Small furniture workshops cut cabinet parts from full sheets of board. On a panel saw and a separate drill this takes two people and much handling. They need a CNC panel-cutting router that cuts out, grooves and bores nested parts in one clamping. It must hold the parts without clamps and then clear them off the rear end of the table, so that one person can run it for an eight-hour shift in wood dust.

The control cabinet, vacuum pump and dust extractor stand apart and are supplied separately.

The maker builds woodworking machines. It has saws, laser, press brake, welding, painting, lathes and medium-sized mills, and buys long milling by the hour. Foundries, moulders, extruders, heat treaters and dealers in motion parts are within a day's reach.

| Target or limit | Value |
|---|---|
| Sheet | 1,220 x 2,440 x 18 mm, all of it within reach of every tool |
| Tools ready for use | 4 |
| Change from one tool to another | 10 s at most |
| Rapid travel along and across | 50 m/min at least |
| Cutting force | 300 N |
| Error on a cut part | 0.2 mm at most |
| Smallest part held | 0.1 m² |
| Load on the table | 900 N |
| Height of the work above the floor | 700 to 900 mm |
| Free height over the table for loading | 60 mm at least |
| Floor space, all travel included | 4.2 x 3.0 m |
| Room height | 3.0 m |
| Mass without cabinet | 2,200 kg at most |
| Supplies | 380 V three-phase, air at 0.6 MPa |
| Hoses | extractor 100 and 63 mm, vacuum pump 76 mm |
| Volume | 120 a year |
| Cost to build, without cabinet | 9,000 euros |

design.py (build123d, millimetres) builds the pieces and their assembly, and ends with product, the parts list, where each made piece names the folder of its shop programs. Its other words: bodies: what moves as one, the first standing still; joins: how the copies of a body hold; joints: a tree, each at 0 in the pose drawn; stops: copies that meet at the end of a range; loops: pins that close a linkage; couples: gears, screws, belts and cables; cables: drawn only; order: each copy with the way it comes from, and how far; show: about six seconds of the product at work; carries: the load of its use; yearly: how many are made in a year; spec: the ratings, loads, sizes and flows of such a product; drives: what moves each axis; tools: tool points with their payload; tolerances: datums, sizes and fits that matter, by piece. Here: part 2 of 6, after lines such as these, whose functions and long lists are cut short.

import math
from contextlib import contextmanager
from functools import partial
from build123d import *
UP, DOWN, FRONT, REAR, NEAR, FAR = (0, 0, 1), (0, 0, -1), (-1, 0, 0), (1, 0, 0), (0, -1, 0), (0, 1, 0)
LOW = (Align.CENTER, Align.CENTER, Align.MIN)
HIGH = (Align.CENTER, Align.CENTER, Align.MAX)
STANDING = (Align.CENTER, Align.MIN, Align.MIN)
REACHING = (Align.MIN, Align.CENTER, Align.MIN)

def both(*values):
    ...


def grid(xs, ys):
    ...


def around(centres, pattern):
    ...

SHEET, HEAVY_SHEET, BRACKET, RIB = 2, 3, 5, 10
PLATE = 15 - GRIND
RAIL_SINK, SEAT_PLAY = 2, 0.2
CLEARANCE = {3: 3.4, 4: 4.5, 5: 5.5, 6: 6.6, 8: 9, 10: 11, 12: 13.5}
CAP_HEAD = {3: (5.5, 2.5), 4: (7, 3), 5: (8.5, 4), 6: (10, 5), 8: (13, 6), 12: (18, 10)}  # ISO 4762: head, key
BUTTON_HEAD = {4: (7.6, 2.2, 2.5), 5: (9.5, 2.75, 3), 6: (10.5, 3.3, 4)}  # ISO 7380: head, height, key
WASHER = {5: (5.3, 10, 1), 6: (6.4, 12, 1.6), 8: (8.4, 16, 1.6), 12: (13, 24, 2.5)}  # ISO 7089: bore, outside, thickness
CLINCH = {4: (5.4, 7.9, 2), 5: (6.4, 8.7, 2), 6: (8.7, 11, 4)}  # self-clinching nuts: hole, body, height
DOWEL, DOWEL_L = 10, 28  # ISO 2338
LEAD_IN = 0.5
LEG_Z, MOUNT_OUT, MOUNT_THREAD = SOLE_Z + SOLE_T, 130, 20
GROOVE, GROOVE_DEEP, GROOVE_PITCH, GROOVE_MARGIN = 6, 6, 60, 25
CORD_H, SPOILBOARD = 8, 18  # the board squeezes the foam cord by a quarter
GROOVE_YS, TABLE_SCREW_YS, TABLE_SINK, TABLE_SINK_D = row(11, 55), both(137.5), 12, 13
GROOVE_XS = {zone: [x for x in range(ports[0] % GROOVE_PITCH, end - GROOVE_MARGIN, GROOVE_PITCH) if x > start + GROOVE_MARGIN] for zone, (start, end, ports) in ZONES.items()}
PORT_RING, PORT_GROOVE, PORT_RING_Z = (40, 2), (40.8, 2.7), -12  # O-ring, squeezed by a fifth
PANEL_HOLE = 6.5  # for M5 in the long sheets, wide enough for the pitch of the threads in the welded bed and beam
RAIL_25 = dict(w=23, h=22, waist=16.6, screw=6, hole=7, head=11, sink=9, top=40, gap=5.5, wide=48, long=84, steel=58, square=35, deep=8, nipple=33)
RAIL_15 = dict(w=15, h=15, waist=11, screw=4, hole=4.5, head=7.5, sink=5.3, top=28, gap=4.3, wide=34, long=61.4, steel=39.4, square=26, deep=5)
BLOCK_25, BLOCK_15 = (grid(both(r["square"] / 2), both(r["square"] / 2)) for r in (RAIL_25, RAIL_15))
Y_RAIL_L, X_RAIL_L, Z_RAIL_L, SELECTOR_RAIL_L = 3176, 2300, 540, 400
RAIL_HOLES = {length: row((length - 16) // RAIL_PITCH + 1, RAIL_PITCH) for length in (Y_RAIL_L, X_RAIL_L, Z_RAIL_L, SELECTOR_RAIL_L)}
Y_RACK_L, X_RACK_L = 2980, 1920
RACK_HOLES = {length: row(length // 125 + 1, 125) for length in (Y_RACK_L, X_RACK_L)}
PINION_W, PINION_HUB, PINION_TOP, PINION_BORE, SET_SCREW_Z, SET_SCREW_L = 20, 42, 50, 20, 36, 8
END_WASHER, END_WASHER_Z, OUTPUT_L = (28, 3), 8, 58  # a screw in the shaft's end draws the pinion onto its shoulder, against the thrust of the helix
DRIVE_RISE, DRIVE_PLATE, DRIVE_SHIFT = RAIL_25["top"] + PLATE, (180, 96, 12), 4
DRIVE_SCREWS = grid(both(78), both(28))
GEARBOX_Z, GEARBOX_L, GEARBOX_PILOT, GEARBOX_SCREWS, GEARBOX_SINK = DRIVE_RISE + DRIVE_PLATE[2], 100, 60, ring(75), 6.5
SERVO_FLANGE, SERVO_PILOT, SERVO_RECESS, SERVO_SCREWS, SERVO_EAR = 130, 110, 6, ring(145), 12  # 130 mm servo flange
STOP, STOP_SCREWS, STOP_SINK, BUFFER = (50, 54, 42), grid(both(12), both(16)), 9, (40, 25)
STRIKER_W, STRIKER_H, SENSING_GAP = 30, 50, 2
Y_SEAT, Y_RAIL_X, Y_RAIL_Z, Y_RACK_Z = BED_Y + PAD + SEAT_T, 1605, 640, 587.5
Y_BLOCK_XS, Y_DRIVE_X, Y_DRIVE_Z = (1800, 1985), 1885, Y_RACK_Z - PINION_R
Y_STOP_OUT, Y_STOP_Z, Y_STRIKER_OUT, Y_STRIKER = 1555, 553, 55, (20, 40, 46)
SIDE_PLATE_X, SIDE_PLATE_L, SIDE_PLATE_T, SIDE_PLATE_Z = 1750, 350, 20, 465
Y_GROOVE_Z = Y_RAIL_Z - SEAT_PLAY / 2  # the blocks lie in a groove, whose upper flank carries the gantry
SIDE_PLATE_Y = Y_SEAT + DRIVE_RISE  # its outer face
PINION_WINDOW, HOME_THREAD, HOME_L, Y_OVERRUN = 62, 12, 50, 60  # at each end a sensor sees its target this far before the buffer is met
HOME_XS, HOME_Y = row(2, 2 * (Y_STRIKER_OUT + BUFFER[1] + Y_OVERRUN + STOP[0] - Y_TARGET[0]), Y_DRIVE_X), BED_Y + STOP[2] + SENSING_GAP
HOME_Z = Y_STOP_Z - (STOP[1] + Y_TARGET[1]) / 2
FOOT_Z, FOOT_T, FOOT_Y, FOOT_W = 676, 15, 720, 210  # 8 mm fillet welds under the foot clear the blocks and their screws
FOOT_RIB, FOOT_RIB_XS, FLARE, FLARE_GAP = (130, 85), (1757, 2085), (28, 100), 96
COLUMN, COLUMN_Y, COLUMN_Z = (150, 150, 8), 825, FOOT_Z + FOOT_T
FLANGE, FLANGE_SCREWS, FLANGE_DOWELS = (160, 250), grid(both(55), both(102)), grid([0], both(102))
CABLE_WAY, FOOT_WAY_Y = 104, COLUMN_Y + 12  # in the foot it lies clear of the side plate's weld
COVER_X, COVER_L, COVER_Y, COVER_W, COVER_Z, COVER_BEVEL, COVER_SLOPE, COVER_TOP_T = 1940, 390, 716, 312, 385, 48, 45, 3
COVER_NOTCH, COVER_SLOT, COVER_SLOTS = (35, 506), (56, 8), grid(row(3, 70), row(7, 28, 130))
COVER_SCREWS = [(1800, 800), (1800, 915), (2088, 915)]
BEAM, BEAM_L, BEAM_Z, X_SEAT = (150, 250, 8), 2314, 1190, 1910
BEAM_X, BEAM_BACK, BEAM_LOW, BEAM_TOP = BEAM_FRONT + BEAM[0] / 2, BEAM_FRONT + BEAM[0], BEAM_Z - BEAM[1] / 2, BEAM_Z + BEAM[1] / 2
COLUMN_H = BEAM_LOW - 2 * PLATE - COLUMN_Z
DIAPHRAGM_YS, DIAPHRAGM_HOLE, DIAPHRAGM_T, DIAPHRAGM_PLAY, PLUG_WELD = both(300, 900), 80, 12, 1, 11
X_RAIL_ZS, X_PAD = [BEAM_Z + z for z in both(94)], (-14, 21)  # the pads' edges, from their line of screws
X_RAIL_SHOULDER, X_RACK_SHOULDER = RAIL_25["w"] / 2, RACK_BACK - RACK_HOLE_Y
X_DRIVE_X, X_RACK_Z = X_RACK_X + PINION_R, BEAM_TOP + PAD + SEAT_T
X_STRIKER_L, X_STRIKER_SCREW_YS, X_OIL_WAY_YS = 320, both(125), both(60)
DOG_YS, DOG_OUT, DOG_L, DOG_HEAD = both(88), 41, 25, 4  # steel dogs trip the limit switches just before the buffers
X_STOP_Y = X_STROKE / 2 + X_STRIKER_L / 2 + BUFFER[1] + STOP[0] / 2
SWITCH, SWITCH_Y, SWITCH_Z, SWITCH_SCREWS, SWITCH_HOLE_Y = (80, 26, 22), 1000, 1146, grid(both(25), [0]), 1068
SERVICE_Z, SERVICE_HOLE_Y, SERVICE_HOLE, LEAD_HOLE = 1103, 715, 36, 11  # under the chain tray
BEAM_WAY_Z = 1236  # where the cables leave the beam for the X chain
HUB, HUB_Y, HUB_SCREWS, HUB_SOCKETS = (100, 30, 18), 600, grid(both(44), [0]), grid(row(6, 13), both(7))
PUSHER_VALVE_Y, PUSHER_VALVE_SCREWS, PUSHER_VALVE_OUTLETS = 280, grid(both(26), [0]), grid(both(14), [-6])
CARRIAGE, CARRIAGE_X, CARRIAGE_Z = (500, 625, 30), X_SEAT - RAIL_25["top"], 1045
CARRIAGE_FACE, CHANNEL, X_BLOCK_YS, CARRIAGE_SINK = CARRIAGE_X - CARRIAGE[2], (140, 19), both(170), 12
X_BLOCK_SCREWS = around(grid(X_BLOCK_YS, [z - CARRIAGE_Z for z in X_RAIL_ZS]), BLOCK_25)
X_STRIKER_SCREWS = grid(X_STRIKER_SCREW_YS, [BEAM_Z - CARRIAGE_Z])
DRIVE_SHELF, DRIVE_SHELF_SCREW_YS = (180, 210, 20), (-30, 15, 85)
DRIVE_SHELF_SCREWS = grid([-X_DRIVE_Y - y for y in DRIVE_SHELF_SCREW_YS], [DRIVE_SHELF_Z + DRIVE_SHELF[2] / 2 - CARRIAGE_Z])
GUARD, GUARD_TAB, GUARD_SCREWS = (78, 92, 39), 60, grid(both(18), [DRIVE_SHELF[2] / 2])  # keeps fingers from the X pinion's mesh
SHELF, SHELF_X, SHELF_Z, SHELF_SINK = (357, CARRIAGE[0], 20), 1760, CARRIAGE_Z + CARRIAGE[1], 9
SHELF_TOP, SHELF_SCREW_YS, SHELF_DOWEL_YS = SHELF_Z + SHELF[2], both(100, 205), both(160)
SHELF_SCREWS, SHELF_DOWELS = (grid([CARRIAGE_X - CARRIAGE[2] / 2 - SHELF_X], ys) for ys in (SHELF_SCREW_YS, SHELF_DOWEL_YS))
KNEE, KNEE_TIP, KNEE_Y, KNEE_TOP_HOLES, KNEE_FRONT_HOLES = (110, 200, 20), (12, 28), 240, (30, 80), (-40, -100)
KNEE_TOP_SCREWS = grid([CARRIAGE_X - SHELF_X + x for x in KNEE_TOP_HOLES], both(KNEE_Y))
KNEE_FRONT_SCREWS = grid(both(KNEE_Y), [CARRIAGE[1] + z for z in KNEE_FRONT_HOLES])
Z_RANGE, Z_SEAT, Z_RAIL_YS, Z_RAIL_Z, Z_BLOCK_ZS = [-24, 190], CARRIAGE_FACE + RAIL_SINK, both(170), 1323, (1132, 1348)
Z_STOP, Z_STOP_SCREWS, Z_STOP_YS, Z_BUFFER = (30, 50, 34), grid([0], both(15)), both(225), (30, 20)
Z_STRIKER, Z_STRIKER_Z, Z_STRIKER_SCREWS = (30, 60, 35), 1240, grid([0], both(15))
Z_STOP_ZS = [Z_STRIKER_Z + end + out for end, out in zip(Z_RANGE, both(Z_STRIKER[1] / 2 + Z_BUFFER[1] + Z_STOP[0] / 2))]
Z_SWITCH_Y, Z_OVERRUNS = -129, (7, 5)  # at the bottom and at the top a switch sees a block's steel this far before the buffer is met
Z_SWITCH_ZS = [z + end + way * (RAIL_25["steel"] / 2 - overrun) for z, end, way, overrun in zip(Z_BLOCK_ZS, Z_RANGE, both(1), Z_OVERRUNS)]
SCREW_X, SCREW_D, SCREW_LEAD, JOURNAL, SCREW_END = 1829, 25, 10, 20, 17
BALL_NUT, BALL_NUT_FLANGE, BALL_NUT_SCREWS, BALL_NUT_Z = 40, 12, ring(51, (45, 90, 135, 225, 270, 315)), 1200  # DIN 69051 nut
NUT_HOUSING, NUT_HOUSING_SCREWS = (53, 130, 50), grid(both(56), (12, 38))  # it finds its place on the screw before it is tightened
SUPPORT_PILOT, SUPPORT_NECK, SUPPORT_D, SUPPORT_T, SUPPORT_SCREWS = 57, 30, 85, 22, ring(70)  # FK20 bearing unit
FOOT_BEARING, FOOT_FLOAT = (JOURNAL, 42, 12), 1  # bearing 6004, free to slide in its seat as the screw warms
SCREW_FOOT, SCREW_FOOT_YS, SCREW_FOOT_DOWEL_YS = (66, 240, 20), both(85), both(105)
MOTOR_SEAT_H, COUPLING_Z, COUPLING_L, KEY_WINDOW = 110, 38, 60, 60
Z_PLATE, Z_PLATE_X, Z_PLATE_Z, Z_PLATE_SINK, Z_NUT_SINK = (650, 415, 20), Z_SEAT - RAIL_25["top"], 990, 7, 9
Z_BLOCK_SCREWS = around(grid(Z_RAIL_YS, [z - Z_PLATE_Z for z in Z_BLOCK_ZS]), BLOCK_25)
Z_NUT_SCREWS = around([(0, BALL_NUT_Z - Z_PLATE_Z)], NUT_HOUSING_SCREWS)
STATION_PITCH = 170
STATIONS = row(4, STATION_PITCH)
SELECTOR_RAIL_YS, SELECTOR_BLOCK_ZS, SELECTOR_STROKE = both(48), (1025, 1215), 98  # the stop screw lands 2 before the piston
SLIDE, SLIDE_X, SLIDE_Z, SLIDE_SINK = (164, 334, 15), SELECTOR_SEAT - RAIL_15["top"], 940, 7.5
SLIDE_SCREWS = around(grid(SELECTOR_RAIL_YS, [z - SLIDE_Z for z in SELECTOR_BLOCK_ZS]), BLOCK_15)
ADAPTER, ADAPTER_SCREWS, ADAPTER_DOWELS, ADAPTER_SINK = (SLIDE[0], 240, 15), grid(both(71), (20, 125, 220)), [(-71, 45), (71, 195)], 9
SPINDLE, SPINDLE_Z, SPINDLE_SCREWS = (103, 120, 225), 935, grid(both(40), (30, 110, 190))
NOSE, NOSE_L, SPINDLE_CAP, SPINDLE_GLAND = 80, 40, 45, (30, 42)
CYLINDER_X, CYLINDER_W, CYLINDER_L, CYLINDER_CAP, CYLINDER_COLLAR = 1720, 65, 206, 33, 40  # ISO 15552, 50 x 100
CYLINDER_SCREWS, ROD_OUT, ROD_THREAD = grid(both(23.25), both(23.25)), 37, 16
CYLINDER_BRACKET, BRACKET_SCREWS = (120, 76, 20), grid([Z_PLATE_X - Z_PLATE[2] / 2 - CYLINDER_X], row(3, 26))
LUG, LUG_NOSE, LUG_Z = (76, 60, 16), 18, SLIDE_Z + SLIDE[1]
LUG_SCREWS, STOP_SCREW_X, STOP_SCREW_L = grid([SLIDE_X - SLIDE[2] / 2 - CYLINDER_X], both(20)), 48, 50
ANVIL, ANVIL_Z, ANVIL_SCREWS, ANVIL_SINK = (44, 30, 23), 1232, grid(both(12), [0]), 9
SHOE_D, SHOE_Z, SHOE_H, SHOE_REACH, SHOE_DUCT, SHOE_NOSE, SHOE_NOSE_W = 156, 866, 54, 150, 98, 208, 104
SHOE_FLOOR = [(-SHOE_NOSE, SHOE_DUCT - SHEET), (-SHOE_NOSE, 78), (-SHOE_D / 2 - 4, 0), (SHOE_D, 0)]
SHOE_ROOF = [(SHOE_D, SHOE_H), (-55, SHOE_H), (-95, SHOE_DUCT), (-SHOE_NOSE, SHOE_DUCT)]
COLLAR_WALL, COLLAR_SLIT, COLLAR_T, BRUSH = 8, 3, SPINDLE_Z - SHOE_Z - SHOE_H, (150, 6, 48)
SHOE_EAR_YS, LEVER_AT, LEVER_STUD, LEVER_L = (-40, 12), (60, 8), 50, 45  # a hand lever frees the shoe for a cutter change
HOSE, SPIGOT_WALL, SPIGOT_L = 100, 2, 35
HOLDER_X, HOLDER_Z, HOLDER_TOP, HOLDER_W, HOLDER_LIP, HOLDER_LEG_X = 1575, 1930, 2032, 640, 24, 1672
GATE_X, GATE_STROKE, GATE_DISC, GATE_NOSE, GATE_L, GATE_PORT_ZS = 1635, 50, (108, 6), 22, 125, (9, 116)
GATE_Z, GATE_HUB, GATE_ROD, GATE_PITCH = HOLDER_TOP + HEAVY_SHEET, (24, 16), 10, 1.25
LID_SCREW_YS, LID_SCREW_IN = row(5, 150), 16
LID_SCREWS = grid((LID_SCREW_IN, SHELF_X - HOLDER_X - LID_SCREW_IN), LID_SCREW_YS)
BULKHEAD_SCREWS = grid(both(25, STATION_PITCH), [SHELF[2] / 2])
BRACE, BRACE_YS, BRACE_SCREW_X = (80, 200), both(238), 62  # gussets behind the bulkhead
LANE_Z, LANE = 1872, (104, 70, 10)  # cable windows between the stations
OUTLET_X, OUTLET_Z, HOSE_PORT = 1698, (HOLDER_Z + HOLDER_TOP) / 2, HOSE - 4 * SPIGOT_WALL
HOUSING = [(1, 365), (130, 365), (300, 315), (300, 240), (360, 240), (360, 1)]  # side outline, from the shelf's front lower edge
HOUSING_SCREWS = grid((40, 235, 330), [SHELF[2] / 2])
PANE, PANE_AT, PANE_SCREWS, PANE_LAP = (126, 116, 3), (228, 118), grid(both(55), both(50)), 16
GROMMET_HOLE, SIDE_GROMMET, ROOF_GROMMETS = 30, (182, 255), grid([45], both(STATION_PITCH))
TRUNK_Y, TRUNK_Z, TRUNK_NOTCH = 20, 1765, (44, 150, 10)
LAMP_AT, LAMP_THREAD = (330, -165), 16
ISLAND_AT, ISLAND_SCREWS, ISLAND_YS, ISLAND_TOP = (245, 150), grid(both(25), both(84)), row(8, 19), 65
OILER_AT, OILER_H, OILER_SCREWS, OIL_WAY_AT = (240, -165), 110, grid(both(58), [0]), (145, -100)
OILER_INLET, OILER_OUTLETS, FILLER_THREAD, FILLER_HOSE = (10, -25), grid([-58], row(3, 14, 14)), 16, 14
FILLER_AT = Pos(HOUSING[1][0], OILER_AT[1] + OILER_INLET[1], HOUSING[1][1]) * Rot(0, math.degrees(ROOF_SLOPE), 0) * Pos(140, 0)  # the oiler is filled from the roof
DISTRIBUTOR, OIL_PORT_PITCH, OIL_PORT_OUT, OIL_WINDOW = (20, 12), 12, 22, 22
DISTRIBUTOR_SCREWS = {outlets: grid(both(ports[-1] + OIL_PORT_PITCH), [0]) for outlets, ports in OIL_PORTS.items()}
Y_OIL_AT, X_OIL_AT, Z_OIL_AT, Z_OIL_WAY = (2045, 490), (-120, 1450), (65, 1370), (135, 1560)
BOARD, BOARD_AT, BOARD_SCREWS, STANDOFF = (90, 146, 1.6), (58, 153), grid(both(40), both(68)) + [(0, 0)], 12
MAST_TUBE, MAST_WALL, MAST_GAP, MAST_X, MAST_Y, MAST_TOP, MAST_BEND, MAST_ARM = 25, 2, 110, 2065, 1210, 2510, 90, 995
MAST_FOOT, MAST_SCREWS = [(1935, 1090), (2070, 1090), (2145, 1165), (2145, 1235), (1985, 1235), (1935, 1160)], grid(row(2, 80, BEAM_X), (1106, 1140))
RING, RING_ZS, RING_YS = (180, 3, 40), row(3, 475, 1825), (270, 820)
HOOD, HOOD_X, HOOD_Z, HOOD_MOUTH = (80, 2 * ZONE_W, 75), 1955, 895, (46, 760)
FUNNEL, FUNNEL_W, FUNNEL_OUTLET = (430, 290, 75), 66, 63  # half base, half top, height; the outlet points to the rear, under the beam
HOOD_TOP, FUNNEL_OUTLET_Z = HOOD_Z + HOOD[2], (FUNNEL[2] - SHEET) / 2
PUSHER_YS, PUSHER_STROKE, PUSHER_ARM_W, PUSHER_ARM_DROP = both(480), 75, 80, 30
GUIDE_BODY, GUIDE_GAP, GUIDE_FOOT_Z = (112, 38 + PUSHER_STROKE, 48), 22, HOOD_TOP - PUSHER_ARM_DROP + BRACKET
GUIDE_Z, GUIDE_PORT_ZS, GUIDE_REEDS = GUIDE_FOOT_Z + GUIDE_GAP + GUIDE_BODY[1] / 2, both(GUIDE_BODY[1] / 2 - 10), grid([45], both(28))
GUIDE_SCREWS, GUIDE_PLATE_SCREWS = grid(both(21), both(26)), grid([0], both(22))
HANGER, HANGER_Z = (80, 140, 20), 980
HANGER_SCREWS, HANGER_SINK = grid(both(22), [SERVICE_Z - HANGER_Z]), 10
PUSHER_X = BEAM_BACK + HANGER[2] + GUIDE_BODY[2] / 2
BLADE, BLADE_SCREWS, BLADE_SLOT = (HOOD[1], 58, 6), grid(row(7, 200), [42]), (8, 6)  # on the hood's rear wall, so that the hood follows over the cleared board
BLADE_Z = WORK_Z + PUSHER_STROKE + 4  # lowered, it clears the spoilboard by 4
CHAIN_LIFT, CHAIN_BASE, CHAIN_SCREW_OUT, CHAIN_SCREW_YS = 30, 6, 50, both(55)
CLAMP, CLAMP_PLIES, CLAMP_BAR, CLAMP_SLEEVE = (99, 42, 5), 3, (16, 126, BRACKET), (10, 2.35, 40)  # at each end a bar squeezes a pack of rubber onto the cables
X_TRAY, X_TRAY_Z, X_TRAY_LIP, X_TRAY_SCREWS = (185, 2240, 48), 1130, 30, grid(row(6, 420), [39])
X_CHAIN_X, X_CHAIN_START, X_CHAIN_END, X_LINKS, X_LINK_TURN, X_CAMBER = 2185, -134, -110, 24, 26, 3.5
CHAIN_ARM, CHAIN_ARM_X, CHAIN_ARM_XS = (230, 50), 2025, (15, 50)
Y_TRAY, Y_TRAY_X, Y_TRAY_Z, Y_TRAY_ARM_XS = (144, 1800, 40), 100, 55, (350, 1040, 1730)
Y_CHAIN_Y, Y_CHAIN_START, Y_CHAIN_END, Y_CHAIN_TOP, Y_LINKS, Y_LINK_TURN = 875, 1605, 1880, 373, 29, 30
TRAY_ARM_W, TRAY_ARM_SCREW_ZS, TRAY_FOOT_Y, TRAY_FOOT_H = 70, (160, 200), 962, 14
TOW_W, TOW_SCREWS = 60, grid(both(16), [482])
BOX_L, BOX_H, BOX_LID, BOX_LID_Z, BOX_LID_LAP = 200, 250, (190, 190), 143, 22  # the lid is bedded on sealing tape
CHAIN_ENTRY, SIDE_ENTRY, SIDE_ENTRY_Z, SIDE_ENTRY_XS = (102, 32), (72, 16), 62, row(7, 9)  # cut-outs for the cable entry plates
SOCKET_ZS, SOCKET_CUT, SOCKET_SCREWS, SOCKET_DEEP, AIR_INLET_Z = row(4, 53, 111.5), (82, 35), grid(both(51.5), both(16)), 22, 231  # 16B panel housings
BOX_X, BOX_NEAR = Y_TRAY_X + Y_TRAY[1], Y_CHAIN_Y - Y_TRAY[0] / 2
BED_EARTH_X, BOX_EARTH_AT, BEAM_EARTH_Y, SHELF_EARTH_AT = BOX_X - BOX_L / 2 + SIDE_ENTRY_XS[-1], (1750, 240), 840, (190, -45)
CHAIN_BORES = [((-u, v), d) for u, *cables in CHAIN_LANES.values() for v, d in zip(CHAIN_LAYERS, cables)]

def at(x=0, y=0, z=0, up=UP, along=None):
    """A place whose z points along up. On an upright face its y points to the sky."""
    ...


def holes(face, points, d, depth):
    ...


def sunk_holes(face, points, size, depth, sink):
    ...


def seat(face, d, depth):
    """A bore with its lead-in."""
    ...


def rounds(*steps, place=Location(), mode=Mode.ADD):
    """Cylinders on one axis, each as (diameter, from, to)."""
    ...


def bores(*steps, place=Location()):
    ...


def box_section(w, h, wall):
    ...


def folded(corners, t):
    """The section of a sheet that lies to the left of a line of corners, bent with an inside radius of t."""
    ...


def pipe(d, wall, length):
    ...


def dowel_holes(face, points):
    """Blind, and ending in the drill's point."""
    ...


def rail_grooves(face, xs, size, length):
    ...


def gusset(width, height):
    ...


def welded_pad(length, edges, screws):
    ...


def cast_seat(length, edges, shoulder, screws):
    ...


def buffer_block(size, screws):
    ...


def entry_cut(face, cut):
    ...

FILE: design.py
def make_connector_side():
    with BuildPart() as part:
        Box(BOX_L, BOX_H - Y_TRAY[2] - SHEET, SHEET, align=STANDING)
        entry_cut(at(0, SIDE_ENTRY_Z - Y_TRAY[2], SHEET), SIDE_ENTRY)  # way out for the zone valves' leads
        holes(at(BOX_L / 2 - BOX_X, -Y_TRAY_Z - Y_TRAY[2], SHEET), [BOX_EARTH_AT], CLINCH[6][0], SHEET)
    return part.part


def make_connector_front():
    w, _, lip = Y_TRAY
    with BuildPart() as part:
        with BuildSketch():
            with Locations((0, HEAVY_SHEET)):  # stands in the tray
                RectangleRounded(w - 2 * HEAVY_SHEET - 1, 2 * lip, 2 * SHEET, align=STANDING[:2])
            with Locations((0, lip + 0.5)):
                RectangleRounded(w, BOX_H - lip - 0.5, SHEET, align=STANDING[:2])
        extrude(amount=SHEET)
        entry_cut(at(0, HEAVY_SHEET + CHAIN_LIFT, SHEET), CHAIN_ENTRY)
    return part.part


def make_connector_plate():
    with BuildPart() as part:
        with BuildSketch():
            RectangleRounded(Y_TRAY[0], BOX_H, 2 * SHEET, align=STANDING[:2])
            with Locations(*grid([0], SOCKET_ZS)):
                RectangleRounded(*SOCKET_CUT, 2, mode=Mode.SUBTRACT)
        extrude(amount=HEAVY_SHEET)
        holes(at(z=HEAVY_SHEET), around(grid([0], SOCKET_ZS), SOCKET_SCREWS), CLINCH[4][0], HEAVY_SHEET)
        holes(at(z=HEAVY_SHEET), [(0, AIR_INLET_Z)], 16.5, HEAVY_SHEET)
    return part.part


def make_tow_bracket():
    with BuildPart() as part:
        line = [(0, TOW_SCREWS[0][1] + 12 - Y_CHAIN_TOP), (0, 0), (Y_CHAIN_Y + CHAIN_SCREW_YS[1] + 12 - SIDE_PLATE_Y, 0)]
        extrude(Plane.YZ * folded(line, BRACKET), TOW_W / 2, both=True)
        holes(at(0, BRACKET, -Y_CHAIN_TOP, FAR), TOW_SCREWS, CLEARANCE[6], BRACKET)
        holes(at(0, Y_CHAIN_Y - SIDE_PLATE_Y, BRACKET), grid([0], CHAIN_SCREW_YS), 5, BRACKET)
    return part.part


def make_x_tray():
    w, length, h = X_TRAY
    with BuildPart() as part:
        extrude(Plane.XZ * folded([(0, h), (0, 0), (w, 0), (w, X_TRAY_LIP)], HEAVY_SHEET), length / 2, both=True)
        holes(at(HEAVY_SHEET, up=REAR), X_TRAY_SCREWS, PANEL_HOLE, HEAVY_SHEET)
        holes(at(X_CHAIN_X - BEAM_BACK, 0, HEAVY_SHEET), grid(CHAIN_SCREW_YS, [X_CHAIN_START + CHAIN_SCREW_OUT]), CLINCH[5][0], HEAVY_SHEET)
    return part.part


def make_chain_arm():
    with BuildPart() as part:
        Box(*CHAIN_ARM, RIB, align=REACHING)
        fillet(part.edges().filter_by(Axis.Z), 5)
        holes(at(z=RIB), grid(CHAIN_ARM_XS, [0]), CLEARANCE[6], RIB)
        holes(at(X_CHAIN_X - CHAIN_ARM_X, 0, RIB), grid(CHAIN_SCREW_YS, [0]), 5, RIB)
    return part.part


def make_cable_clamp():
    with BuildPart() as part:
        with BuildSketch():
            with Locations((0, CHAIN_BASE - CHAIN_LIFT)):
                Rectangle(*CLAMP[:2], align=STANDING[:2])
            for place, d in CHAIN_BORES:
                with Locations(place):
                    Circle(d / 2 - 0.1, mode=Mode.SUBTRACT)
        extrude(amount=CLAMP[2] / 2, both=True)
    return part.part


def make_clamp_bar():
    with BuildPart() as part:
        Box(*CLAMP_BAR, align=LOW)
        fillet(part.edges().filter_by(Axis.Z), 3)
        holes(at(z=CLAMP_BAR[2]), grid([0], CHAIN_SCREW_YS), CLEARANCE[5], CLAMP_BAR[2])
    return part.part


# ---------------------------------------------------------------- uprights and drive covers
def side_plate():
    """The far one, with its inner face up."""
    t = SIDE_PLATE_T
    face = at(-SIDE_PLATE_X, -SIDE_PLATE_Z, t)
    with BuildPart() as part:
        Box(SIDE_PLATE_L, FOOT_Z - SIDE_PLATE_Z, t, align=Align.MIN)
        fillet(part.edges().filter_by(Axis.Z).group_by(Axis.Y)[0], 30)
        with Locations((0, Y_GROOVE_Z - SIDE_PLATE_Z, PLATE)):
            Box(SIDE_PLATE_L, RAIL_25["wide"] + SEAT_PLAY, t, align=REACHING, mode=Mode.SUBTRACT)
        holes(face, around(grid(Y_BLOCK_XS, [Y_RAIL_Z]), BLOCK_25), CLEARANCE[6], t)
        holes(face, [(sum(Y_BLOCK_XS) / 2, Y_RAIL_Z)], OIL_WINDOW, t)
        holes(face, [(Y_DRIVE_X, Y_DRIVE_Z)], PINION_WINDOW, t)
        holes(face, around([(Y_DRIVE_X, Y_DRIVE_Z)], DRIVE_SCREWS), 8, t)
        holes(face, grid(HOME_XS, [HOME_Z]), HOME_THREAD, t)  # M12 x 1
    return part.part


def make_side_plate():
    with BuildPart() as part:
        add(side_plate())
        mirror(about=Plane.YZ, mode=Mode.REPLACE)
    return part.part


def make_far_side_plate():
    face = at(-SIDE_PLATE_X, -SIDE_PLATE_Z, SIDE_PLATE_T)
    with BuildPart() as part:
        add(side_plate())
        holes(face, around([(Y_CHAIN_END + CHAIN_SCREW_OUT, 0)], TOW_SCREWS), 6, SIDE_PLATE_T)
        holes(face, around([Y_OIL_AT], DISTRIBUTOR_SCREWS[4]), 5, SIDE_PLATE_T)
    return part.part


def make_y_striker():
    with BuildPart() as part:
        Box(*Y_STRIKER, align=LOW)
    return part.part


def make_column_foot():
    face = at(-SIDE_PLATE_X, -FOOT_Y, FOOT_T)
    with BuildPart() as part:
        Box(SIDE_PLATE_L, FOOT_W, FOOT_T, align=Align.MIN)
        fillet(part.edges().filter_by(Axis.Z), 8)
        holes(face, [(BEAM_X, FOOT_WAY_Y)], CABLE_WAY, FOOT_T)
        holes(face, COVER_SCREWS, 5, FOOT_T)
    return part.part


def make_foot_rib():
    return gusset(*FOOT_RIB)


def make_column_gusset():
    return gusset(*FLARE)


def make_column():
    with BuildPart() as part:
        extrude(box_section(*COLUMN), COLUMN_H)
    return part.part


def flange_plate(screw_hole):
    with BuildPart() as part:
        with BuildSketch():
            RectangleRounded(*FLANGE, 10)
            Circle(CABLE_WAY / 2, mode=Mode.SUBTRACT)
        extrude(amount=PLATE)
        holes(at(z=PLATE), FLANGE_SCREWS, screw_hole, PLATE)
        holes(at(z=PLATE), FLANGE_DOWELS, DOWEL, PLATE)
    return part.part


def make_column_flange():
    return flange_plate(CLEARANCE[12])


def make_beam_seat():
    return flange_plate(12)


def make_drive_plate():
    top = at(z=DRIVE_PLATE[2])
    with BuildPart() as part:
        with BuildSketch():
            RectangleRounded(*DRIVE_PLATE[:2], 6)
            with Locations(*DRIVE_SCREWS):  # slots set the backlash
                SlotCenterToCenter(DRIVE_SHIFT, CLEARANCE[8], rotation=90, mode=Mode.SUBTRACT)
        extrude(amount=DRIVE_PLATE[2])
        seat(at(up=DOWN), GEARBOX_PILOT, DRIVE_PLATE[2])
        sunk_holes(at(up=DOWN), GEARBOX_SCREWS, 6, DRIVE_PLATE[2], GEARBOX_SINK)
        seat(top, GEARBOX_PILOT, LEAD_IN)
    return part.part


def make_drive_cover():
    half, high, past_bend = COVER_L / 2, COLUMN_Z - COVER_Z, COVER_BEVEL - COVER_SLOPE
    line = [(half, 0), (half, COVER_W - COVER_BEVEL), (half - COVER_BEVEL, COVER_W)]
    corner, low = math.hypot(COVER_BEVEL, COVER_BEVEL), high - COVER_SLOPE
    with BuildPart() as part:
        extrude(folded(line + [(0, COVER_W)], SHEET), high)
        with BuildSketch(Plane((*line[1], 0), (-1, 1, 0), (1, 1, 0))):  # the corner falls with the top's bevel
            Polygon((past_bend, high), (corner - past_bend, low), (corner + COVER_L, low), (corner + COVER_L, high), align=None)
        extrude(amount=COVER_BEVEL / 2, both=True, mode=Mode.SUBTRACT)
        with Locations((0, COVER_W, low)):
            Box(half - COVER_BEVEL, COVER_BEVEL, high, align=REACHING, mode=Mode.SUBTRACT)
        mirror(about=Plane.YZ)
        with Locations((0, 0, COVER_NOTCH[1] - COVER_Z)):  # rail, rack and stops pass here
            Box(2 * COVER_L, COVER_NOTCH[0], high, align=STANDING, mode=Mode.SUBTRACT)
        with BuildSketch(Plane.XZ.offset(-COVER_W)):
            with Locations(*COVER_SLOTS):
                SlotOverall(*COVER_SLOT)
        extrude(amount=SHEET, mode=Mode.SUBTRACT)
    return part.part


def make_far_cover_top():
    half, flat, slope = COVER_L / 2, COVER_W - COVER_SLOPE, math.hypot(COVER_SLOPE, COVER_SLOPE)
    with BuildPart() as part:
        extrude(Plane.YZ * folded([(0, 0), (flat, 0), (COVER_W, -COVER_SLOPE)], COVER_TOP_T), half, both=True)
        with BuildSketch(Plane((0, flat, 0), REAR, (0, 1, 1))):  # the bevel narrows with the cover's corners
            Polygon((half, COVER_TOP_T), (half, slope), (half - COVER_BEVEL, slope), align=None)
            mirror(about=Plane.YZ)
        extrude(amount=2 * COVER_TOP_T, both=True, mode=Mode.SUBTRACT)
        with BuildSketch():
            with Locations((BEAM_X - COVER_X, 0)):  # clears the column and its weld
                RectangleRounded(COLUMN[0] + 16, 2 * (COLUMN_Y - COVER_Y) + COLUMN[1] + 16, 20)
        extrude(amount=COVER_TOP_T, mode=Mode.SUBTRACT)
        holes(at(-COVER_X, -COVER_Y, COVER_TOP_T), COVER_SCREWS, CLEARANCE[5], COVER_TOP_T)
    return part.part


def make_drive_cover_top():
    with BuildPart() as part:
        add(make_far_cover_top())
        mirror(about=Plane.XZ, mode=Mode.REPLACE)
    return part.part


# ---------------------------------------------------------------- beam
def make_beam():
    w, h, wall = BEAM
    front, back = at(-w / 2, 0, -BEAM_Z, FRONT), at(w / 2, 0, -BEAM_Z, REAR)
    with BuildPart() as part:
        extrude(Plane.XZ * box_section(*BEAM), BEAM_L / 2, both=True)
        holes(at(z=-h / 2, up=DOWN), grid([0], both(COLUMN_Y)), CABLE_WAY, wall)
        holes(at(-BEAM_X, 0, h / 2), MAST_SCREWS, 8, wall)
        for face in (at(z=h / 2, along=FAR), at(z=-h / 2, up=DOWN, along=FAR), at(w / 2, up=REAR)):  # plug welds to the diaphragms fill these
            holes(face, grid(DIAPHRAGM_YS, [0]), PLUG_WELD, wall)
        holes(front, around(grid(both(X_STOP_Y), [BEAM_Z]), STOP_SCREWS), 8, wall)
        holes(front, around(grid(both(SWITCH_Y), [SWITCH_Z]), SWITCH_SCREWS), 4, wall)
        holes(front, grid(both(SWITCH_HOLE_Y), [SWITCH_Z]), LEAD_HOLE, wall)
        holes(back, [(COLUMN_Y, BEAM_WAY_Z)], CABLE_WAY, wall)
        holes(back, [(SERVICE_HOLE_Y, SERVICE_Z)], SERVICE_HOLE, wall)
        holes(back, [(BEAM_EARTH_Y, SERVICE_Z)], 6, wall)
        holes(back, around([(0, X_TRAY_Z)], X_TRAY_SCREWS), 5, wall)
        holes(back, around(grid(PUSHER_YS, [HANGER_Z]), HANGER_SCREWS), 8, wall)
        holes(back, around([(HUB_Y, SERVICE_Z)], HUB_SCREWS) + around([(PUSHER_VALVE_Y, SERVICE_Z)], PUSHER_VALVE_SCREWS), 4, wall)
    return part.part


def make_diaphragm():
    w, h, wall = BEAM
    with BuildPart() as part:
        with BuildSketch():
            RectangleRounded(w - 2 * wall - 2 * DIAPHRAGM_PLAY, h - 2 * wall - 2 * DIAPHRAGM_PLAY, 2 * wall)
            Circle(DIAPHRAGM_HOLE / 2, mode=Mode.SUBTRACT)
        extrude(amount=DIAPHRAGM_T)
    return part.part


def make_beam_cap():
    with BuildPart() as part:
        with BuildSketch():
            RectangleRounded(*BEAM[:2], 2 * BEAM[2])
        extrude(amount=HEAVY_SHEET)
    return part.part


def make_x_rail_pad():
    return welded_pad(X_RAIL_L, X_PAD, grid(RAIL_HOLES[X_RAIL_L], [0]))


def make_x_rail_seat():
    return cast_seat(X_RAIL_L, X_PAD, (X_RAIL_SHOULDER, X_PAD[1]), grid(RAIL_HOLES[X_RAIL_L], [0]))


def make_x_rack_pad():
    return welded_pad(X_RACK_L, X_PAD, grid(RACK_HOLES[X_RACK_L], [0]))


def make_x_rack_seat():
    return cast_seat(X_RACK_L, X_PAD, (X_RACK_SHOULDER, X_PAD[1]), grid(RACK_HOLES[X_RACK_L], [0]))


# ---------------------------------------------------------------- carriage and Z axis
def make_carriage_plate():
    w, h, t = CARRIAGE
    face, back, top, bottom = at(z=t), at(0, -CARRIAGE_Z, 0, DOWN, FRONT), at(0, h, t / 2, FAR), at(0, 0, t / 2, NEAR)
    with BuildPart() as part:
        Box(w, h, t, align=STANDING)
        with Locations((0, 0, t - CHANNEL[1])):  # the ball nut runs here
            Box(CHANNEL[0], h, CHANNEL[1], align=STANDING, mode=Mode.SUBTRACT)
        sunk_holes(face, X_BLOCK_SCREWS + KNEE_FRONT_SCREWS, 6, t, CARRIAGE_SINK)
        sunk_holes(face, X_STRIKER_SCREWS + DRIVE_SHELF_SCREWS, 8, t, CARRIAGE_SINK)
        rail_grooves(face, Z_RAIL_YS, RAIL_25, h)
        holes(at(0, Z_RAIL_Z - CARRIAGE_Z, t - RAIL_SINK), grid(Z_RAIL_YS, RAIL_HOLES[Z_RAIL_L]), 6, 15)
        holes(at(0, -CARRIAGE_Z, t), around(grid(Z_STOP_YS, Z_STOP_ZS), [p[::-1] for p in Z_STOP_SCREWS]), 8, 18)
        holes(at(0, -CARRIAGE_Z, t, along=FAR), around(grid(Z_SWITCH_ZS, [Z_SWITCH_Y]), SWITCH_SCREWS), 4, 11)
        holes(back, around([X_OIL_AT], DISTRIBUTOR_SCREWS[4]), 5, 11)
        holes(back, [Z_OIL_WAY], CLEARANCE[8], t)
        holes(top, grid(SHELF_SCREW_YS, [0]), 8, 22)
        dowel_holes(top, grid(SHELF_DOWEL_YS, [0]))
        holes(bottom, grid(SCREW_FOOT_YS, [0]), 8, 18)
        dowel_holes(bottom, grid(SCREW_FOOT_DOWEL_YS, [0]))
    return part.part


def make_x_striker():
    with BuildPart() as part:
        Box(X_STRIKER_L, STRIKER_W, STRIKER_H, align=HIGH)
        holes(at(), grid(X_STRIKER_SCREW_YS, [0]), 8, 20)
        holes(at(0, -STRIKER_W / 2, -DOG_OUT, NEAR), grid(DOG_YS, [0]), 6, 20)
        holes(at(0, -STRIKER_W / 2, RAIL_25["nipple"] - RAIL_25["top"], NEAR), grid(X_OIL_WAY_YS, [0]), CLEARANCE[6], STRIKER_W)
    return part.part


def make_drive_shelf():
    t = DRIVE_SHELF[2]
    top = at(X_DRIVE_X - CARRIAGE_X, 0, t, along=FAR)
    with BuildPart() as part:
        Box(*DRIVE_SHELF, align=REACHING)
        fillet(part.edges().filter_by(Axis.Z).group_by(Axis.X)[-1], 15)
        holes(top, [(0, 0)], PINION_WINDOW, t)
        holes(top, DRIVE_SCREWS, 8, t)
        holes(at(0, 0, t / 2, FRONT), grid([-y for y in DRIVE_SHELF_SCREW_YS], [0]), 8, 20)
        holes(at(DRIVE_SHELF[0], up=REAR), GUARD_SCREWS, 5, 12)
    return part.part


def make_pinion_guard():
    reach, w, h = GUARD
    with BuildPart() as part:
        extrude(Plane.XY.offset(-1) * folded([(-reach, w / 2), (0, w / 2), (0, -w / 2), (-reach, -w / 2)], HEAVY_SHEET), h, DOWN)
        with Locations((0, 0, -1)):
            Box(HEAVY_SHEET, GUARD_TAB, DRIVE_SHELF[2], align=REACHING)
        holes(at(HEAVY_SHEET, up=REAR), GUARD_SCREWS, CLEARANCE[5], HEAVY_SHEET)
    return part.part


def make_knee():
    reach, drop, t = KNEE
    with BuildPart() as part:
        with BuildSketch():
            with BuildLine():
                Polyline((reach, -KNEE_TIP[1]), (reach, 0), (0, 0), (0, -drop), (KNEE_TIP[0], -drop))
                RadiusArc((KNEE_TIP[0], -drop), (reach, -KNEE_TIP[1]), 1.3 * drop)
            make_face()
        extrude(amount=t / 2, both=True)
        holes(at(up=FAR, along=REAR), grid(KNEE_TOP_HOLES, [0]), 6, 16)
        holes(at(up=FRONT, along=FAR), grid(KNEE_FRONT_HOLES, [0]), 6, 14)
    return part.part


def make_top_shelf():
    length, w, t = SHELF
    top, axis = at(z=t), at(SCREW_X - SHELF_X, 0, t)
    with BuildPart() as part:
        Box(*SHELF, align=REACHING)
        seat(axis, SUPPORT_PILOT, t)
        holes(axis, SUPPORT_SCREWS, 6, 13)
        holes(axis, SERVO_SCREWS, 8, t)
        sunk_holes(top, SHELF_SCREWS, 8, t, SHELF_SINK)
        holes(top, SHELF_DOWELS, DOWEL, t)
        sunk_holes(top, KNEE_TOP_SCREWS, 6, t, SHELF_SINK)
        holes(top, around([ISLAND_AT], ISLAND_SCREWS), 4, 12)
        holes(top, around([OILER_AT], OILER_SCREWS), 5, 12)
        holes(top, [OIL_WAY_AT, (SCREW_X - SHELF_X, Z_SWITCH_Y)], CLEARANCE[12], t)
        holes(top, [SHELF_EARTH_AT], 6, 13)
        holes(top, grid([BRACE_SCREW_X], BRACE_YS), CLEARANCE[5], t)
        holes(top, around([BOARD_AT], BOARD_SCREWS), 3, 8)
        holes(at(CHAIN_ARM_X - SHELF_X, X_CHAIN_END + CHAIN_SCREW_OUT, t), grid(CHAIN_ARM_XS, [0]), 6, t)
        holes(at(up=FRONT), BULKHEAD_SCREWS, 6, 15)
        for side in (at(0, -w / 2, 0, NEAR), at(0, w / 2, t, FAR, REAR)):
            holes(side, HOUSING_SCREWS, 5, 12)
    return part.part


def make_z_stop():
    return buffer_block(Z_STOP, Z_STOP_SCREWS)


def make_z_striker():
    with BuildPart() as part:
        Box(*Z_STRIKER, align=HIGH)
        holes(at(), Z_STRIKER_SCREWS, 8, 18)
    return part.part


def make_screw_foot():
    length, w, t = SCREW_FOOT
    with BuildPart() as part:
        with Locations((CARRIAGE_X - SCREW_X - length, 0)):
            Box(length, w, t, align=REACHING)
        chamfer(part.edges().filter_by(Axis.Z).group_by(Axis.X)[0], 30)
        seat(at(z=t), FOOT_BEARING[1], FOOT_BEARING[2] + FOOT_FLOAT)  # H7 seat for bearing 6004
        Hole(FOOT_BEARING[1] / 2 - 2.5)
        under_plate = at(CARRIAGE_X - CARRIAGE[2] / 2 - SCREW_X, 0, t)
        holes(under_plate, grid([0], SCREW_FOOT_YS), CLEARANCE[8], t)
        holes(under_plate, grid([0], SCREW_FOOT_DOWEL_YS), DOWEL, t)
    return part.part

def make_nut_housing():
    back = Z_PLATE_X - SCREW_X
    with BuildPart() as part:
        with Locations((back, 0)):
            Box(*NUT_HOUSING, align=REACHING)
        chamfer(part.edges().filter_by(Axis.Z).group_by(Axis.X)[-1], 20)
        seat(at(up=DOWN), BALL_NUT, NUT_HOUSING[2])
        holes(at(up=DOWN), BALL_NUT_SCREWS, 6, 15)
        holes(at(back, up=FRONT), NUT_HOUSING_SCREWS, 8, 17)
    return part.part


def make_motor_seat():
    top = at(z=MOTOR_SEAT_H)
    with BuildPart() as part:
        with BuildSketch():
            Rectangle(SERVO_FLANGE, SERVO_FLANGE)
        extrude(amount=MOTOR_SEAT_H)
        seat(at(up=DOWN), SUPPORT_D, MOTOR_SEAT_H)  # centres on the bearing unit's flange
        seat(top, SERVO_PILOT, SERVO_RECESS)
        seat(top * Pos(0, 0, -SERVO_RECESS), SUPPORT_D, LEAD_IN)
        holes(top, SERVO_SCREWS, CLEARANCE[8], MOTOR_SEAT_H)
        holes(at(SERVO_FLANGE / 2, up=REAR), [(0, COUPLING_Z + COUPLING_L / 2)], KEY_WINDOW, SERVO_FLANGE / 2)  # a key reaches the coupling here
    return part.part


def make_z_plate():
    w, h, t = Z_PLATE
    face, stations = at(z=t), grid(STATIONS, [0])
    with BuildPart() as part:
        Box(w, h, t, align=STANDING)
        fillet(part.edges().filter_by(Axis.Z), 5)
        sunk_holes(face, Z_BLOCK_SCREWS, 6, t, Z_PLATE_SINK)
        sunk_holes(face, Z_NUT_SCREWS, 8, t, Z_NUT_SINK)
        sunk_holes(face, around(grid(Z_STOP_YS, [Z_STRIKER_Z - Z_PLATE_Z]), Z_STRIKER_SCREWS), 8, t, Z_NUT_SINK)
        holes(at(0, -Z_PLATE_Z, 0, DOWN, FRONT), around([Z_OIL_AT], DISTRIBUTOR_SCREWS[5]), 5, 11)
        rail_grooves(face, [y + dy for y in STATIONS for dy in SELECTOR_RAIL_YS], RAIL_15, h)
        holes(at(0, SELECTOR_RAIL_L / 2, t - RAIL_SINK), around(stations, grid(SELECTOR_RAIL_YS, RAIL_HOLES[SELECTOR_RAIL_L])), 4, 12)
        holes(at(0, ANVIL_Z - Z_PLATE_Z, t), around(stations, ANVIL_SCREWS), 6, 14)
        holes(at(0, h, t / 2, FAR), around(stations, [(y, 0) for _, y in BRACKET_SCREWS]), 8, 22)
    return part.part


# ---------------------------------------------------------------- spindle stations
def make_anvil():
    with BuildPart() as part:
        Box(*ANVIL, align=LOW)
        sunk_holes(at(z=ANVIL[2]), ANVIL_SCREWS, 6, ANVIL[2], ANVIL_SINK)
    return part.part


def make_slide_plate():
    w, h, t = SLIDE
    with BuildPart() as part:
        Box(w, h, t, align=STANDING)
        fillet(part.edges().filter_by(Axis.Z), 4)
        sunk_holes(at(z=t), SLIDE_SCREWS, 4, t, SLIDE_SINK)
        holes(at(z=t), ADAPTER_SCREWS, 8, t)
        holes(at(z=t), ADAPTER_DOWELS, DOWEL, t)
        holes(at(0, h, t / 2, FAR), [(y, 0) for _, y in LUG_SCREWS], 6, 16)
    return part.part


def make_spindle_adapter():
    t = ADAPTER[2]
    with BuildPart() as part:
        Box(*ADAPTER, align=STANDING)
        fillet(part.edges().filter_by(Axis.Z), 4)
        sunk_holes(at(z=t), SPINDLE_SCREWS, 8, t, ADAPTER_SINK)
        holes(at(z=t), ADAPTER_SCREWS, CLEARANCE[8], t)
        holes(at(up=DOWN, along=FRONT), ADAPTER_DOWELS, DOWEL, t)
    return part.part


def make_rod_lug():
    top = at(z=LUG[2])
    with BuildPart() as part:
        with Locations((-LUG_NOSE, 0)):
            Box(*LUG, align=REACHING)
        fillet(part.edges().filter_by(Axis.Z), 12)
        holes(top, [(0, 0)], ROD_THREAD + 0.5, LUG[2])
        holes(top, LUG_SCREWS, CLEARANCE[6], LUG[2])
        holes(top, [(STOP_SCREW_X, 0)], 8, LUG[2])
    return part.part


def make_cylinder_bracket():
    length, w, t = CYLINDER_BRACKET
    with BuildPart() as part:
        with Locations((Z_PLATE_X - CYLINDER_X - length, 0)):
            Box(length, w, t, align=REACHING)
        fillet(part.edges().filter_by(Axis.Z), 4)
        seat(at(z=t), CYLINDER_COLLAR, t)
        holes(at(z=t), CYLINDER_SCREWS + BRACKET_SCREWS, CLEARANCE[8], t)
    return part.part


def shoe_plan(inset, nose_inset):
    """The dust shoe from above: round about the cutter, and narrowing toward the hose."""
    cup, nose = SHOE_D / 2 - inset, SHOE_NOSE_W / 2 - nose_inset
    lean = math.acos(cup / math.hypot(SHOE_NOSE, nose)) + math.atan(nose / SHOE_NOSE)
    x, y = -cup * math.cos(lean), cup * math.sin(lean)
    with BuildSketch() as plan:
        with BuildLine():
            Polyline((x, y), (-SHOE_NOSE, nose), (-SHOE_NOSE, -nose), (x, -y))
            ThreePointArc((x, -y), (cup, 0), (x, y))
        make_face()
    return plan.sketch


def make_shoe_wall():
    with BuildPart() as part:
        extrude(shoe_plan(0, 0) - shoe_plan(SHEET, SHEET), SHOE_DUCT)
        with BuildSketch(Plane.XZ):
            Polygon(*SHOE_FLOOR, *SHOE_ROOF, align=None)
        extrude(amount=SHOE_D, both=True, mode=Mode.INTERSECT)
    return part.part


def shoe_strip(line):
    with BuildPart() as part:
        extrude(Plane.XZ * folded(line, SHEET), SHOE_D, both=True)
        extrude(shoe_plan(SHEET + 0.15, SHEET + 0.4), SHOE_DUCT, mode=Mode.INTERSECT)
    return part.part


def make_shoe_floor():
    with BuildPart() as part:
        add(shoe_strip(SHOE_FLOOR))
        Hole(BRUSH[0] / 2 - BRUSH[1])
    return part.part


def make_shoe_roof():
    with BuildPart() as part:
        add(shoe_strip(SHOE_ROOF))
        Hole(NOSE / 2 + 0.5)
        holes(at(z=SHOE_DUCT), [(-SHOE_REACH, 0)], HOSE - 3 * SPIGOT_WALL, SHEET)
    return part.part


def make_shoe_collar():
    near, far = SHOE_EAR_YS
    with BuildPart() as part:
        with BuildSketch():
            Circle(NOSE / 2 + COLLAR_WALL)
            with Locations((0, near)):
                Rectangle(LEVER_AT[0] + COLLAR_WALL, far - near, align=Align.MIN)
            Circle(NOSE / 2 + 0.2, mode=Mode.SUBTRACT)
            Rectangle(SHOE_D, COLLAR_SLIT, align=REACHING[:2], mode=Mode.SUBTRACT)
        extrude(amount=COLLAR_T)
        holes(at(0, near, up=NEAR), [LEVER_AT], CLEARANCE[6], -near)
        holes(at(up=NEAR), [LEVER_AT], 6, far)
    return part.part


# ---------------------------------------------------------------- hose holder and head housing
def make_bulkhead():
    high = HOLDER_TOP - SHELF_Z
    with BuildPart() as part:
        extrude(Plane.XZ * folded([(0, 0), (0, high), (-HOLDER_LIP, high)], HEAVY_SHEET), HOLDER_W / 2, both=True)
        with BuildSketch(Plane.YZ):
            with Locations(*grid(both(STATION_PITCH), [LANE_Z - SHELF_Z])):
                RectangleRounded(*LANE)
        extrude(amount=-HEAVY_SHEET, mode=Mode.SUBTRACT)
        holes(at(-HEAVY_SHEET, up=FRONT), BULKHEAD_SCREWS, CLEARANCE[6], HEAVY_SHEET)
        holes(at(z=high), grid([-LID_SCREW_IN], LID_SCREW_YS), CLINCH[5][0], HEAVY_SHEET)
    return part.part


def make_holder_trough():
    high = HOLDER_TOP - HOLDER_Z
    with BuildPart() as part:
        extrude(Plane.XZ * folded([(HOLDER_LIP, high), (0, high), (0, 0), (SHELF_X - HEAVY_SHEET - HOLDER_X, 0)], HEAVY_SHEET), HOLDER_W / 2, both=True)
        holes(at(z=HEAVY_SHEET), grid([GATE_X - HOLDER_X], STATIONS), HOSE_PORT, HEAVY_SHEET)
        holes(at(z=high), grid([LID_SCREW_IN], LID_SCREW_YS), CLINCH[5][0], HEAVY_SHEET)
    return part.part


def make_near_cheek():
    nose, leg, floor, high = HOLDER_X - SHELF_X, HOLDER_LEG_X - SHELF_X, HOLDER_Z - SHELF_Z, HOLDER_TOP - SHELF_Z
    with BuildPart() as part:
        with BuildSketch() as outline:
            Polygon((0, 0), (0, high), (nose, high), (nose, floor), (leg, floor), (leg, 0), align=None)
            fillet(outline.vertices(), HEAVY_SHEET)
        extrude(amount=HEAVY_SHEET)
    return part.part


def make_far_cheek():
    with BuildPart() as part:
        add(make_near_cheek())
        holes(at(-SHELF_X, -SHELF_Z, HEAVY_SHEET), [(OUTLET_X, OUTLET_Z)], HOSE_PORT, HEAVY_SHEET)
    return part.part


def make_hose_spigot():
    return pipe(HOSE, SPIGOT_WALL, SPIGOT_L)


def make_holder_brace():
    with BuildPart() as part:
        add(gusset(*BRACE))
        holes(at(up=NEAR), [(BRACE_SCREW_X, 0)], 5, 12)
    return part.part


def make_holder_lid():
    with BuildPart() as part:
        Box(SHELF_X - HOLDER_X, HOLDER_W + 2 * HEAVY_SHEET, HEAVY_SHEET, align=REACHING)
        fillet(part.edges().filter_by(Axis.Z), HEAVY_SHEET)
        holes(at(z=HEAVY_SHEET), grid([GATE_X - HOLDER_X], STATIONS), GATE_NOSE + 0.5, HEAVY_SHEET)
        holes(at(z=HEAVY_SHEET), LID_SCREWS, CLEARANCE[5], HEAVY_SHEET)
    return part.part


def make_gate_disc():
    with BuildPart() as part:
        rounds((GATE_DISC[0], 0, GATE_DISC[1]), (GATE_HUB[0], 0, GATE_HUB[1]))
        chamfer(part.edges().sort_by(Axis.Z)[-1], 1)
        Hole(GATE_ROD / 2)  # M10 x 1.25
    return part.part


def make_housing_side():
    face = at(z=SHEET)
    with BuildPart() as part:
        with BuildSketch() as outline:
            Polygon((HOUSING[0][0], HOUSING[-1][1]), *HOUSING[::-1], align=None)
            fillet(outline.vertices(), 2 * SHEET)
            with Locations(PANE_AT):
                RectangleRounded(PANE[0] - 2 * PANE_LAP, PANE[1] - 2 * PANE_LAP, 5, mode=Mode.SUBTRACT)
        extrude(amount=SHEET)
        holes(face, around([PANE_AT], PANE_SCREWS), CLINCH[4][0], SHEET)
        holes(face, HOUSING_SCREWS, CLEARANCE[5], SHEET)
        holes(face, [SIDE_GROMMET], GROMMET_HOLE, SHEET)
    return part.part


def make_housing_roof():
    with BuildPart() as part:
        extrude(Plane.XZ * folded(HOUSING[::-1], SHEET), SHELF[1] / 2, both=True)
        holes(at(z=HOUSING[0][1]), ROOF_GROMMETS, GROMMET_HOLE, SHEET)
        holes(at(z=HOUSING[3][1]), [LAMP_AT], LAMP_THREAD + 0.5, SHEET)
        holes(FILLER_AT, [(0, 0)], FILLER_THREAD + 0.5, SHEET)
        with BuildSketch(Plane.YZ.offset(HOUSING[-1][0])):  # open below, so that the housing lifts off the cables from the chain
            with Locations((TRUNK_Y, 0)):
                RectangleRounded(TRUNK_NOTCH[0], 2 * TRUNK_NOTCH[1], TRUNK_NOTCH[2])
        extrude(amount=-SHEET, mode=Mode.SUBTRACT)
    return part.part


def make_window_pane():
    with BuildPart() as part:
        with BuildSketch():
            RectangleRounded(*PANE[:2], 5)
        extrude(amount=PANE[2])
        holes(at(z=PANE[2]), PANE_SCREWS, CLEARANCE[4], PANE[2])
    return part.part


def make_junction_board():
    with BuildPart() as part:
        Box(*BOARD, align=LOW)
        holes(at(z=BOARD[2]), BOARD_SCREWS, 3.2, BOARD[2])
    return part.part


# ---------------------------------------------------------------- hose mast
def make_mast_foot():
    with BuildPart() as part:
        with BuildSketch() as outline:
            Polygon(*around([(-MAST_X, -MAST_Y)], MAST_FOOT), align=None)
            fillet(outline.vertices(), 10)
        extrude(amount=RIB)
        holes(at(-MAST_X, -MAST_Y, RIB), MAST_SCREWS, CLEARANCE[8], RIB)
    return part.part


def make_mast_tube():
    high = MAST_TOP - BEAM_TOP - RIB
    with BuildPart() as part:
        with BuildLine():
            FilletPolyline((0, 0, 0), (0, 0, high), (0, -MAST_ARM, high), radius=MAST_BEND)
        with BuildSketch():
            Circle(MAST_TUBE / 2)
            Circle(MAST_TUBE / 2 - MAST_WALL, mode=Mode.SUBTRACT)
        sweep()
    return part.part


def make_mast_ring():
    return pipe(*RING)


# ---------------------------------------------------------------- sheet pusher
def make_pusher_hanger():
    t = HANGER[2]
    with BuildPart() as part:
        Box(*HANGER, align=STANDING)
        sunk_holes(at(z=t), HANGER_SCREWS, 8, t, HANGER_SINK)
        holes(at(0, GUIDE_Z - HANGER_Z, t), GUIDE_SCREWS, 6, 15)
    return part.part


def make_pusher_hood():
    w, length, h = HOOD
    with BuildPart() as part:
        extrude(Plane.XZ * folded([(w / 2, 0), (w / 2, h), (-w / 2, h), (-w / 2, 0)], SHEET), length / 2, both=True)
        with BuildSketch(Plane.XY.offset(h)):
            RectangleRounded(*HOOD_MOUTH, 10)
        extrude(amount=-SHEET, mode=Mode.SUBTRACT)
        holes(at(w / 2, 0, BLADE_Z - HOOD_Z, REAR), BLADE_SCREWS, CLINCH[5][0], SHEET)
    return part.part


def make_pusher_arm():
    half, reach, drop = HOOD[0] / 2, PUSHER_X - HOOD_X, PUSHER_ARM_DROP
    with BuildPart() as part:
        line = [(10 - half, 0), (half + 10, 0), (half + 10 + drop, -drop), (reach + GUIDE_BODY[2] / 2, -drop)]
        extrude(Plane.XZ * folded(line, BRACKET), PUSHER_ARM_W / 2, both=True)
        holes(at(reach, 0, BRACKET - drop), GUIDE_PLATE_SCREWS, CLEARANCE[6], BRACKET)
    return part.part


def make_hood_end():
    with BuildPart() as part:
        with BuildSketch():
            RectangleRounded(HOOD[0], HOOD[2], 2 * SHEET, align=STANDING[:2])
        extrude(amount=SHEET)
    return part.part


def make_funnel_side():
    base, top, high = FUNNEL
    with BuildPart() as part:
        with BuildSketch():
            Polygon((base, 0), (base, SHEET), (top, high), (-top, high), (-base, SHEET), (-base, 0), align=None)
        extrude(amount=SHEET)
    return part.part


def make_funnel_back():
    with BuildPart() as part:
        add(make_funnel_side())
        holes(at(z=SHEET), [(0, FUNNEL_OUTLET_Z)], FUNNEL_OUTLET - 2 * SPIGOT_WALL, SHEET)
    return part.part


def make_funnel_roof():
    base, top, high = FUNNEL
    with BuildPart() as part:
        extrude(Plane.YZ * folded([(base, SHEET), (top, high), (-top, high), (-base, SHEET)], SHEET), FUNNEL_W / 2, both=True)
    return part.part


def make_funnel_outlet():
    return pipe(FUNNEL_OUTLET, SPIGOT_WALL, SPIGOT_L)


def make_pusher_strip():
    with BuildPart() as part:
        Box(*BLADE, align=STANDING)
        fillet(part.edges().filter_by(Axis.Z), 4)
        with BuildSketch():
            with Locations(*BLADE_SCREWS):  # slots let it follow the spoilboard as that is skimmed
                SlotCenterToCenter(*BLADE_SLOT, rotation=90)
        extrude(amount=BLADE[2], mode=Mode.SUBTRACT)
    return part.part


# ---------------------------------------------------------------- bought: fasteners
def hex_socket(top, key, depth):
    with BuildSketch(Plane.XY.offset(top)) as socket:
        RegularPolygon(key / 2, 6, major_radius=False)
    extrude(socket.sketch, -depth, mode=Mode.SUBTRACT)


def make_cap_screw(d, length):
    head, key = CAP_HEAD[d]
    with BuildPart() as part:
        rounds((d, -length, 0), (head, 0, d))
        hex_socket(d, key, d / 2)
    return part.part


def make_button_screw(d, length):
    head, high, key = BUTTON_HEAD[d]
    with BuildPart() as part:
        rounds((d, -length, 0), (head, 0, high))
        chamfer(part.edges().sort_by(Axis.Z)[-1], 0.75 * high)
        hex_socket(high, key, high / 2)
    return part.part


def make_nut(d, flats, high):
    with BuildPart() as part:
        with BuildSketch():
            RegularPolygon(flats / 2, 6, major_radius=False, rotation=30)
            Circle(d / 2, mode=Mode.SUBTRACT)
        extrude(amount=high)
    return part.part


def make_washer(d):
    bore, outside, t = WASHER[d]
    return pipe(outside, (outside - bore) / 2, t)


def make_end_washer():
    return pipe(END_WASHER[0], (END_WASHER[0] - CLEARANCE[6]) / 2, END_WASHER[1])


def make_clamping_lever():
    with BuildPart() as part:
        for x, z in ((0, 14), (0.3 * LEVER_L, 17), (LEVER_L, 27)):
            with BuildSketch(Plane((x, 0, z), FAR, REAR)):
                RectangleRounded(9, 6, 2)
        loft(ruled=True)
        rounds((6, -LEVER_STUD, 0), (10, 0, 4), (14, 4, 20))
    return part.part


def make_clinch_nut(d):
    shank, body, high = CLINCH[d]
    with BuildPart() as part:
        rounds((shank, -0.9, 0), (body, 0, high))
        Hole(d / 2)
    return part.part


def make_hex_bolt(d, length, flats, high):
    with BuildPart() as part:
        with BuildSketch():
            RegularPolygon(flats / 2, 6, major_radius=False, rotation=30)
        extrude(amount=high)
        rounds((d, -length, 0))
    return part.part


def make_set_screw():
    with BuildPart() as part:
        rounds((6, -SET_SCREW_L, 0))
        hex_socket(0, 3, 2)
    return part.part


def make_dowel():
    with BuildPart() as part:
        rounds((DOWEL, 0, DOWEL_L))
        chamfer(part.edges().filter_by(GeomType.CIRCLE), LEAD_IN)
    return part.part


def make_standoff():
    with BuildPart() as part:
        add(make_hex_bolt(3, 6, 5.5, STANDOFF))
        bores((3, STANDOFF - 7, STANDOFF))
    return part.part


def make_levelling_pad():
    with BuildPart() as part:
        rounds((150, 0, 30))
        chamfer(part.edges().sort_by(Axis.Z)[-1], 12)
        bores((MOUNT_THREAD + 0.2, 22, 30))
    return part.part


def make_tray_foot():
    with BuildPart() as part:
        with BuildSketch():
            RegularPolygon(17 / 2, 6, major_radius=False)
        extrude(amount=TRAY_FOOT_H)
        rounds((50, 0, 5), (10, 0, TRAY_FOOT_H + 60))
    return part.part


def make_buffer(d, length):
    with BuildPart() as part:
        rounds((8, -20, 0), (d, 0, length))
        chamfer(part.edges().sort_by(Axis.Z)[-1], 2)
    return part.part


def make_tube_plug():
    with BuildPart() as part:
        rounds((MAST_TUBE - 2 * MAST_WALL + 0.6, -12, 0), (MAST_TUBE, 0, 3))
        chamfer(part.edges().sort_by(Axis.Z)[0], 1)
    return part.part


def make_sealing_cord(zone):
    length, width = GROOVE_XS[zone][-1] - GROOVE_XS[zone][0], 2 * GROOVE_YS[-1]
    with BuildPart() as part:
        with BuildSketch():
            with Locations((length / 2, 0)):
                RectangleRounded(length + GROOVE, width + GROOVE, GROOVE / 2)
                Rectangle(length - GROOVE, width - GROOVE, mode=Mode.SUBTRACT)
        extrude(amount=CORD_H)
    return part.part


def make_port_ring():
    bore, cord = PORT_RING
    with BuildPart() as part:
        Torus((bore + cord) / 2, cord / 2)
    return part.part
